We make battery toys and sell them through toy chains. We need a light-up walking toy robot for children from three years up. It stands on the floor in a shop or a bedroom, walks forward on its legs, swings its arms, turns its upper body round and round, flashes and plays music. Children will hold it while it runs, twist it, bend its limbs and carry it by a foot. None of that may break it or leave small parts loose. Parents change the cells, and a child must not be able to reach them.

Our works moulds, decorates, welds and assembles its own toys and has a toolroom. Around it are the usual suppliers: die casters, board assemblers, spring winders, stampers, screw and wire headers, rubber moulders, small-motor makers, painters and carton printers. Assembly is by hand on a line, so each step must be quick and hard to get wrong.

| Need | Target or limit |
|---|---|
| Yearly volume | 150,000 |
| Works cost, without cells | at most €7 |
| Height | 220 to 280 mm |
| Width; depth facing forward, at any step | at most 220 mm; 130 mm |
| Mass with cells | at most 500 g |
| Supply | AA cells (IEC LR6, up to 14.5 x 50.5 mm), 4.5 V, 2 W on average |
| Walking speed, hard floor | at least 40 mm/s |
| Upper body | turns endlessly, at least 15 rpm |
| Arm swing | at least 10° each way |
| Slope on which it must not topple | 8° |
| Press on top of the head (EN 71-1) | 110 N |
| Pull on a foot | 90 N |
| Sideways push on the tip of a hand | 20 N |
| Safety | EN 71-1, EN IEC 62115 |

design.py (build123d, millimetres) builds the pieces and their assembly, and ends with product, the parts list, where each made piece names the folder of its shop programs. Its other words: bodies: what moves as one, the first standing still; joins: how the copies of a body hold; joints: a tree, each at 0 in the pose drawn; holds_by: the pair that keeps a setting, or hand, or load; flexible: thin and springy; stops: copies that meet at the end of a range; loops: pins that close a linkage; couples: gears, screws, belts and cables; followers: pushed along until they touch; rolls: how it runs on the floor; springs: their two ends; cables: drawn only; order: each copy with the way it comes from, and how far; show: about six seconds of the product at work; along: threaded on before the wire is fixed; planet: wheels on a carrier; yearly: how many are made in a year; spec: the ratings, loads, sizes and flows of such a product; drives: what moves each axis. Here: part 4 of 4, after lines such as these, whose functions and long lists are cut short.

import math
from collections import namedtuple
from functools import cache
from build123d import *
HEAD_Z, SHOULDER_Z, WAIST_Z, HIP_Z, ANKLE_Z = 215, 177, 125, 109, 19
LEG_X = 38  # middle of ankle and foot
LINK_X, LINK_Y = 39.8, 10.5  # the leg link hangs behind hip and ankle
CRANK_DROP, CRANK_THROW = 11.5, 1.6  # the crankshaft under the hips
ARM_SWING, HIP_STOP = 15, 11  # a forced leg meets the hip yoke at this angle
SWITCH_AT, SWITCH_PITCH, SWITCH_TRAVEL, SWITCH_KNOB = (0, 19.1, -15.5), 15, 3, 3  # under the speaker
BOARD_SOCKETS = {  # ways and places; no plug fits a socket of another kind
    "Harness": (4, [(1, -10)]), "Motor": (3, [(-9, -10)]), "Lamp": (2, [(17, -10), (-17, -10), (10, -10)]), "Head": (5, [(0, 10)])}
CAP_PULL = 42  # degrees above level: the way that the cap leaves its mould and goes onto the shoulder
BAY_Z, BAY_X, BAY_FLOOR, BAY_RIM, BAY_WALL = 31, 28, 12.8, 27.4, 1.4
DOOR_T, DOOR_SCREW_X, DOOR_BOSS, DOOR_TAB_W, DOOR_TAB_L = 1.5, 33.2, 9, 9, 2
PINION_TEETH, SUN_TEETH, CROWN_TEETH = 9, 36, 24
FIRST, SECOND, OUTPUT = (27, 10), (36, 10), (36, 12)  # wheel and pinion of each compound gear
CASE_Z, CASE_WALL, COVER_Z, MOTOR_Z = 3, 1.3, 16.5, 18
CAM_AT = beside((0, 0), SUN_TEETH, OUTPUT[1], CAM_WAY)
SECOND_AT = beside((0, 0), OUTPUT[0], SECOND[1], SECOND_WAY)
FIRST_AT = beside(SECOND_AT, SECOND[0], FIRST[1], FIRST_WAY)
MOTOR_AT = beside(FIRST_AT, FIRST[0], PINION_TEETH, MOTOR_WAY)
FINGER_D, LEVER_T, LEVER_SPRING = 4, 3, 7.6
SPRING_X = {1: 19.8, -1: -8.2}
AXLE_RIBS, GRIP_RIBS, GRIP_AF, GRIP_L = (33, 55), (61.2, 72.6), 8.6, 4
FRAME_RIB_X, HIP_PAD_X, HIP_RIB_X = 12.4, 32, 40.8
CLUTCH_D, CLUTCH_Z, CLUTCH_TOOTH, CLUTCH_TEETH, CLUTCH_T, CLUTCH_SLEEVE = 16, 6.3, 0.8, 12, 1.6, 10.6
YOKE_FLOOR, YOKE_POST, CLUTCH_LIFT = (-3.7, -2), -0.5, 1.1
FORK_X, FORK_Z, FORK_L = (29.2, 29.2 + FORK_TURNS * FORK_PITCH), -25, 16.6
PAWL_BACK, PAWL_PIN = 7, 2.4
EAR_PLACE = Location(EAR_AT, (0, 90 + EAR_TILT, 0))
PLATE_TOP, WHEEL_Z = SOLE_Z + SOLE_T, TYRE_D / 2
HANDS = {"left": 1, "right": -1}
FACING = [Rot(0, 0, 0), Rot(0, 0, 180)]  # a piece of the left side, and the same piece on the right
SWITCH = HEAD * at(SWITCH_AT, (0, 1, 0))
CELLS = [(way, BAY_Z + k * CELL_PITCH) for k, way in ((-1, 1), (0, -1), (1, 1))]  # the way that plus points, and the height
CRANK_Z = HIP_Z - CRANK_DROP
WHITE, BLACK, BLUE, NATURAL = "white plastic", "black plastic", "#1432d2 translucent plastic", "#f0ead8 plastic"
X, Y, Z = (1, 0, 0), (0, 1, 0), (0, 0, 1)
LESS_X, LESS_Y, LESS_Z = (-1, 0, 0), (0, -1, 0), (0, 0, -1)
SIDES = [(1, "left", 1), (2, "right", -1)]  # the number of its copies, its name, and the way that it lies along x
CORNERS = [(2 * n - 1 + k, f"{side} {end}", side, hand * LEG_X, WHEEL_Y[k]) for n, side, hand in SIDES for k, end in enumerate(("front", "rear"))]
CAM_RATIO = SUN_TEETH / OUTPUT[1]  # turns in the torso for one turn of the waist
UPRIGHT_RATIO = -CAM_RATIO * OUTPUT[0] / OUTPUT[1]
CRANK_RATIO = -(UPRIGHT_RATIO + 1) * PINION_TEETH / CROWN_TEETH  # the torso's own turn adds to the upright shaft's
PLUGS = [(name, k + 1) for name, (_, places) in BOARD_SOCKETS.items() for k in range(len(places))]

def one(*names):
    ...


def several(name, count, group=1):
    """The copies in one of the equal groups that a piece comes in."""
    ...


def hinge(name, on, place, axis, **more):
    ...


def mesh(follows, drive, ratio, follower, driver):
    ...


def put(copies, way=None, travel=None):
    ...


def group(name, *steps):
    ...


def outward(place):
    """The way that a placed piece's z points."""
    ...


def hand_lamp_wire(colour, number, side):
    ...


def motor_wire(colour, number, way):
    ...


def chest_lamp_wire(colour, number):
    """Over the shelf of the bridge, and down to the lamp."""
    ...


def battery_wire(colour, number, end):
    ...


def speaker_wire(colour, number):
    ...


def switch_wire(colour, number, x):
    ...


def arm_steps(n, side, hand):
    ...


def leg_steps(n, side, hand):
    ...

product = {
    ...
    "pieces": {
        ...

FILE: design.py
        **{f"{name} {part}": {"bought": f"JST PH connector {part}, {ways} ways, 2 A", "material": "PA6", "finish": NATURAL, "grams": 0.05 * ways}
           for name, (ways, _) in BOARD_SOCKETS.items() for part in ("socket", "plug")},
    },
    "bodies": {
        "pelvis": one("Pelvis front", "Pelvis back"),
        "torso": [*one("Chest", "Back", "Collar", "Chest lens", "Chest lamp", "Battery door", "Door screw", "Door washer", "Door insert", "Gearbox case", "Gearbox cover", "Motor",
                       "Capacitor", "Shoulder bridge", "Helmet front", "Helmet back", "Visor", "Crest", "Speaker", "Speaker cone", "Switch", "Board"),
                  *[f"{name} {part}-{k}" for name, k in PLUGS for part in ("socket", "plug")],
                  *[copy for name in ("Shoulder cap", "End contact", "Bridge contact", "Arm spring", "Ear", "Ear ring", "Gear pin", "Bridge screw", "Switch screw", "Board screw")
                    for copy in several(name, 2)],
                  *several("Torso screw", 4), *several("Helmet screw", 3), *several("Gearbox screw", 3), *several("Contact spring", 3), *several("Cell", 3)],
        "switch": one("Switch lever"),
        "clutch": one("Clutch ring"),
        "rotor": one("Motor shaft", "Pinion"),
        "first gear": one("First gear"),
        "second gear": one("Second gear"),
        "upright": ["Upright shaft-1", "Output gear-1", "Pinion-2"],
        "cam": ["Cam shaft-1", "Output gear-2", "Arm cam-1"],
        "crank": [*one("Crankshaft", "Crown gear"), *several("Crank", 2)],
        "left arm": [*one("Left arm front", "Left arm back", "Left shoulder shaft", "Shoulder pad", "Left elbow band", "Cuff", "Hand lamp", "Cannon"), "Right elbow band-2", *several("Arm screw", 3)],
        "right arm": [*one("Right arm front", "Right arm back", "Right shoulder shaft", "Right elbow band", "Dome", "Dome cuff"), "Shoulder pad-2", "Left elbow band-2", "Hand lamp-2", *several("Arm screw", 3, 2)],
        **{f"{side} leg": [*one(*[f"{side.title()} {part}" for part in ("leg front", "leg back", "knee pad")]), f"Thigh pad-{n}", f"Shin disc-{n}", f"Leg spring-{n}",
                           *several("Leg screw", 3, n)] for n, side, _ in SIDES},
        **{f"{side} link": [f"Leg link-{n}"] for n, side, _ in SIDES},
        **{f"{side} foot": [f"Foot upper-{n}", f"Foot band-{n}", f"Sole-{n}", *several("Sole screw", 2, n), *several("Ankle pin", 2, n), *several("Axle", 2, n)] for n, side, _ in SIDES},
        **{f"{corner} wheel": [f"Wheel-{k}", f"Tyre-{k}"] for k, corner, *_ in CORNERS},
        **{f"{corner} pawl": [f"Pawl-{k}"] for k, corner, *_ in CORNERS},
    },
    "joins": [
        # Trim is solvent cemented. Cells change through the door, board and switch through the visor; caps, crest and cuffs must be prised off to part the shells.
        *[[a, b, "glue"] for a, b in (one("Buckle", "Pelvis front"), one("Collar", "Chest"), one("Chest lens", "Chest"), one("Chest lamp", "Gearbox cover"),
                                      one("Crest", "Helmet front"), one("Crest", "Helmet back"), one("Speaker", "Helmet back"), one("Cannon", "Cuff"), one("Dome", "Dome cuff"),
                                      one("Cuff", "Left arm front"), one("Dome cuff", "Right arm front"))],
        *[[a, b, "glue"] for n, side, hand in SIDES for name in [side.title()] for a, b in (
            (f"Ear-{n}", "Helmet back-1"), (f"Ear ring-{n}", f"Ear-{n}"), (f"Shoulder cap-{n}", "Chest-1"),
            (f"{name} elbow band-1", f"{name} arm front-1"), (f"{'Right' if hand > 0 else 'Left'} elbow band-2", f"{name} arm back-1"),
            (f"Thigh pad-{n}", f"{name} leg front-1"), (f"Shin disc-{n}", f"{name} leg front-1"), (f"{name} knee pad-1", f"{name} leg front-1"), (f"Foot band-{n}", f"Foot upper-{n}"))],
        *[[a, b, "press"] for a, b in (one("Pinion", "Motor shaft"), one("Output gear", "Upright shaft"), ("Pinion-2", "Upright shaft-1"), ("Output gear-2", "Cam shaft-1"),
                                       one("Arm cam", "Cam shaft"), one("Crown gear", "Crankshaft"), one("Door insert", "Back"), one("Door washer", "Battery door"))],
        *[[pin, "Gearbox case-1", "press"] for pin in several("Gear pin", 2)],
        *[[pin, f"Foot upper-{n}", "press"] for n, _, _ in SIDES for pin in several("Ankle pin", 2, n)],
        [*one("Visor", "Helmet front"), "snap"],
        *[[crank, "Crankshaft-1", "press"] for crank in several("Crank", 2)],
        *[[f"Tyre-{k}", f"Wheel-{k}", "press"] for k, *_ in CORNERS],
        *[[plate, "Back-1", "press"] for plate in several("End contact", 2) + several("Bridge contact", 2)],
        *[[spring, plate, "solder"] for spring, plate in zip(several("Contact spring", 3), ("Bridge contact-2", "Bridge contact-1", "End contact-2"))],
        [*one("Capacitor", "Motor"), "solder"],
        # A plug is held by the detents of its socket, and pulls out by hand
        *[join for name, k in PLUGS for join in ([f"{name} socket-{k}", "Board-1", "solder"], [f"{name} plug-{k}", f"{name} socket-{k}", "press"])],
    ],
    "joints": [
        {**hinge("waist", "pelvis", (0, 0, WAIST_Z), Z), "moves": "torso"},
        {"name": "switch", "type": "slide", "on": "torso", "moves": "switch", "at": tuple(SWITCH.position), "axis": X, "range": [0, SWITCH_TRAVEL], "holds_by": one("Switch lever", "Switch")},
        *[hinge(name, "torso", (*place, WAIST_Z + COVER_Z), Z) for name, place in (("rotor", MOTOR_AT), ("first gear", FIRST_AT), ("second gear", SECOND_AT), ("upright", (0, 0)), ("cam", CAM_AT))],
        {"name": "clutch", "type": "slide", "on": "pelvis", "moves": "clutch", "at": (0, 0, HIP_Z + CLUTCH_Z), "axis": Z, "range": [-CLUTCH_LIFT, 0]},
        hinge("crank", "pelvis", (0, 0, CRANK_Z), X),
        *[joint for _, side, hand in SIDES for joint in (
            {**hinge(f"{side} shoulder", "torso", (hand * AXLE_RIBS[1], 0, SHOULDER_Z), X, range=[-ARM_SWING, ARM_SWING]), "moves": f"{side} arm"},
            {**hinge(f"{side} hip", "pelvis", (hand * HIP_RIB_X, 0, HIP_Z), X), "moves": f"{side} leg"},
            {**hinge(f"{side} ankle", f"{side} leg", (hand * LEG_X, 0, ANKLE_Z), X), "moves": f"{side} foot"},
            hinge(f"{side} link", "pelvis", (hand * LINK_X, LINK_Y, HIP_Z), X))],
        *[joint for _, corner, side, x, y in CORNERS for joint in (
            hinge(f"{corner} wheel", f"{side} foot", (x, y, WHEEL_Z), X),
            hinge(f"{corner} pawl", f"{side} foot", (x, y + PAWL_BACK, ANKLE_Z), X, range=[-12, 1]))],
    ],
    "stops": [{"joint": "clutch", "at": 0, "between": one("Clutch ring", "Clutch hub")}, {"joint": "clutch", "at": -CLUTCH_LIFT, "between": one("Clutch ring", "Hip yoke")}],
    "loops": [loop for _, side, hand in SIDES for loop in (
        {"between": [f"{side} leg", "crank"], "type": "slot", "along": Z, "at": (hand * sum(FORK_X) / 2, 0, CRANK_Z - hand * CRANK_THROW), "axis": X},
        {"between": [f"{side} link", f"{side} foot"], "at": (hand * LINK_X, LINK_Y, ANKLE_Z), "axis": X})],
    "couples": [
        {**mesh("cam", "waist", CAM_RATIO, "Output gear-2", "Sun gear-1"), "planet": True},
        mesh("upright", "cam", -OUTPUT[0] / OUTPUT[1], "Output gear-1", "Output gear-2"),
        mesh("second gear", "upright", -OUTPUT[0] / SECOND[1], "Second gear-1", "Output gear-1"),
        mesh("first gear", "second gear", -SECOND[0] / FIRST[1], "First gear-1", "Second gear-1"),
        mesh("rotor", "first gear", -FIRST[0] / PINION_TEETH, "Pinion-1", "First gear-1"),
        # The mesh is 9 to 24, and the torso's own turn is worked into this ratio
        mesh("crank", "upright", CRANK_RATIO / UPRIGHT_RATIO, "Crown gear-1", "Pinion-2"),
    ],
    "followers": [
        *[{"joint": f"{side} shoulder", "between": [f"{side.title()} shoulder shaft-1", "Arm cam-1"], "toward": -1} for side in HANDS],
        *[{"joint": f"{corner} pawl", "between": [f"Pawl-{k}", f"Wheel-{k}"], "toward": 1} for k, corner, *_ in CORNERS],
    ],

    "springs": [
        *[{"copy": f"Arm spring-{n}", "from": [f"{side} arm", (SPRING_X[hand], LEVER_T / 2, SHOULDER_Z - LEVER_SPRING)],
           "to": ["torso", (SPRING_X[hand], BAY_FLOOR - BAY_WALL, SHOULDER_Z - LEVER_SPRING)]} for n, side, hand in SIDES],
        {"copy": "Clutch spring-1", "from": ["pelvis", (0, 0, HIP_Z + YOKE_FLOOR[1])], "to": ["clutch", (0, 0, HIP_Z + CLUTCH_Z - CLUTCH_T)]},
    ],
    "rolls": {"along": LESS_Y, "wheels": [[f"{corner} wheel", f"Tyre-{k}"] for k, corner, *_ in CORNERS]},
    # The one motor drives waist, arms and legs. At 4.5 V it gives 0.7 mN m at 7000 rpm, through 350:1, of which five meshes, the arms and the legs
    # leave the waist a quarter. The clutch slips at the peak.
    "drives": [{"joint": "waist", "by": one("Motor", "Motor shaft"), "rated": 0.06, "peak": 0.09, "speed": 120}],
    # Motor rail: 4.5 V from three AA cells, 0.3 A running and 1 A at the start, through a resettable fuse and MOSFET Q4, which blocks reversed cells.
    # The chip reads the motor's current at shunt R12, and after half a second over 0.55 A it shuts Q1 until the toy is switched off and on.
    # Switched rail: 4.5 V, 0.35 A at most, for chip, lamps and speaker. The slide switch is the stop: without this rail Q1 has no drive and the motor no current.
    # Harness plug: 1 and 4 the cells. Motor plug: 1 and 3 the motor (MOSFET Q1). Lamp plugs: left hand, right hand and chest, all on Q3 and alike.
    # Head plug: 1 and 5 the speaker (transistor Q2), 2 and 4 the switch. All of it turns with the torso, so that no wire crosses the waist.
    # Each lead is soldered to its part on the bench, and plugged in while the helmet lies open.
    "cables": [
        *[hand_lamp_wire(colour, number, side) for side in HANDS for colour, number in (("yellow", 1), ("green", 2))],
        chest_lamp_wire("yellow", 1), chest_lamp_wire("green", 2),
        motor_wire("orange", 1, 1), motor_wire("blue", 3, -1),
        battery_wire("black", 1, -1), battery_wire("red", 4, 1),
        speaker_wire("white", 1), switch_wire("red", 2, 0), switch_wire("red", 4, 3), speaker_wire("white", 5),
    ],
    "order": [
        group("cam shaft", put("Cam shaft-1"), put("Output gear-2", LESS_Z, 10)),
        group("upright", put("Upright shaft-1"), put("Output gear-1", Z, 15)),
        group("motor", put(one("Motor", "Motor shaft")), put("Pinion-1", LESS_Z, 10), put("Capacitor-1", Z, 10)),
        # The lower pinion keeps the clutch on the gearbox; the upright shaft's top stands out of the cover, and rests on the press's anvil.
        group("gearbox", put("Gearbox case-1"), put(several("Gear pin", 2), Z, 15), put("Sun gear-1", Z, 35), put("@cam shaft", Z, 20), put("@upright", Z, 70),
              put("First gear-1", Z, 20), put("Second gear-1", Z, 20), put("Gearbox cover-1", Z, 35), put(several("Gearbox screw", 3), Z, 15),
              *[put(copy, LESS_Z, 30) for copy in (*one("Clutch hub", "Clutch ring", "Clutch spring", "Hip yoke"), "Pinion-2")],
              put("@motor", Z, 25), put("Arm cam-1", Z, 15), put("Chest lamp-1", Z, 10)),
        group("board", put("Board-1"), put([f"{name} socket-{k}" for name, k in PLUGS], LESS_Y, 10)),
        group("head", put("Helmet back-1"), put(one("Speaker", "Speaker cone"), LESS_Y, 35), put(one("Switch", "Switch lever"), LESS_Y, 45), put(several("Switch screw", 2), LESS_Y, 35),
              put("@board", LESS_Y, 25), put(several("Board screw", 2), LESS_Y, 30), put("Head plug-1", LESS_Y, 20),
              *[put(f"{name}-{n}", outward(FACING[n - 1] * EAR_PLACE), 20) for n in (1, 2) for name in ("Ear", "Ear ring")]),
        *[arm_steps(*side) for side in SIDES],
        group("chest", put("Chest-1"), put("Chest lens-1", Y, 45), put("Collar-1", LESS_Y, 35)),
        *[group(f"contact {k}", put(plate), put(f"Contact spring-{k}", (way, 0, 0), 10))
          for k, plate, (way, _) in zip((1, 2, 3), ("Bridge contact-2", "Bridge contact-1", "End contact-2"), CELLS)],
        group("crankshaft", put("Crankshaft-1"), put("Crown gear-1", X, 25)),
        group("door", put("Battery door-1"), put("Door washer-1", LESS_Y, 5)),
        put("Back-1"), put("Door insert-1", Y, 15), put("End contact-1", Y, 30), *[put(f"@contact {k}", Y, 30) for k in (1, 2, 3)], put(several("Arm spring", 2), LESS_Y, 25),
        put("@left arm", LESS_Y, 40), put("@right arm", LESS_Y, 40), put("Shoulder bridge-1", LESS_Y, 40), put(several("Bridge screw", 2), LESS_Y, 20),
        put("@gearbox", LESS_Y, 50), put("@head", LESS_Y, 50),
        put([f"{name} plug-{k}" for name, k in PLUGS if name != "Head"], LESS_Y, 20), put("Helmet front-1", LESS_Y, 30), put(several("Helmet screw", 3), Y, 50),
        put("@chest", LESS_Y, 60), put(several("Torso screw", 4), Y, 45), put("Visor-1", LESS_Y, 30), put("Crest-1", Z, 25),
        *[put(f"Shoulder cap-{n}", (hand * math.cos(math.radians(CAP_PULL)), 0, math.sin(math.radians(CAP_PULL))), 35) for n, _, hand in SIDES],
        put("@crankshaft", LESS_Z, 20), put("Pelvis back-1", Y, 45), put("Pelvis front-1", LESS_Y, 45), put(several("Pelvis screw", 3), Y, 50), put("Buckle-1", LESS_Y, 15),
        *[{"put": [f"Crank-{n}"], "path": [(hand * 12, 0, 0), (0, -30, 0)]} for n, _, hand in SIDES],
        *[step for side in reversed(SIDES) for step in leg_steps(*side)],
        *[put(cell, Y, 25) for cell in several("Cell", 3)], {"put": ["@door"], "path": [(DOOR_TAB_L - 0.3, 0, 0), (0, 20, 0)]}, put("Door screw-1", Y, 15),
    ],
    "show": [
        {"move": {"switch": SWITCH_TRAVEL}, "seconds": 0.4},
        {"light": True, "seconds": 0.3},
        {"move": {"waist": 720, "roll": 300}, "seconds": 6, "steady": True},
    ],
    "spec": {"grams": 390, "size": [193, None, 250], "volts": 4.5, "watts": 2, "loads": [{"on": "Crest-1", "newtons": 110, "way": LESS_Z}]},
}
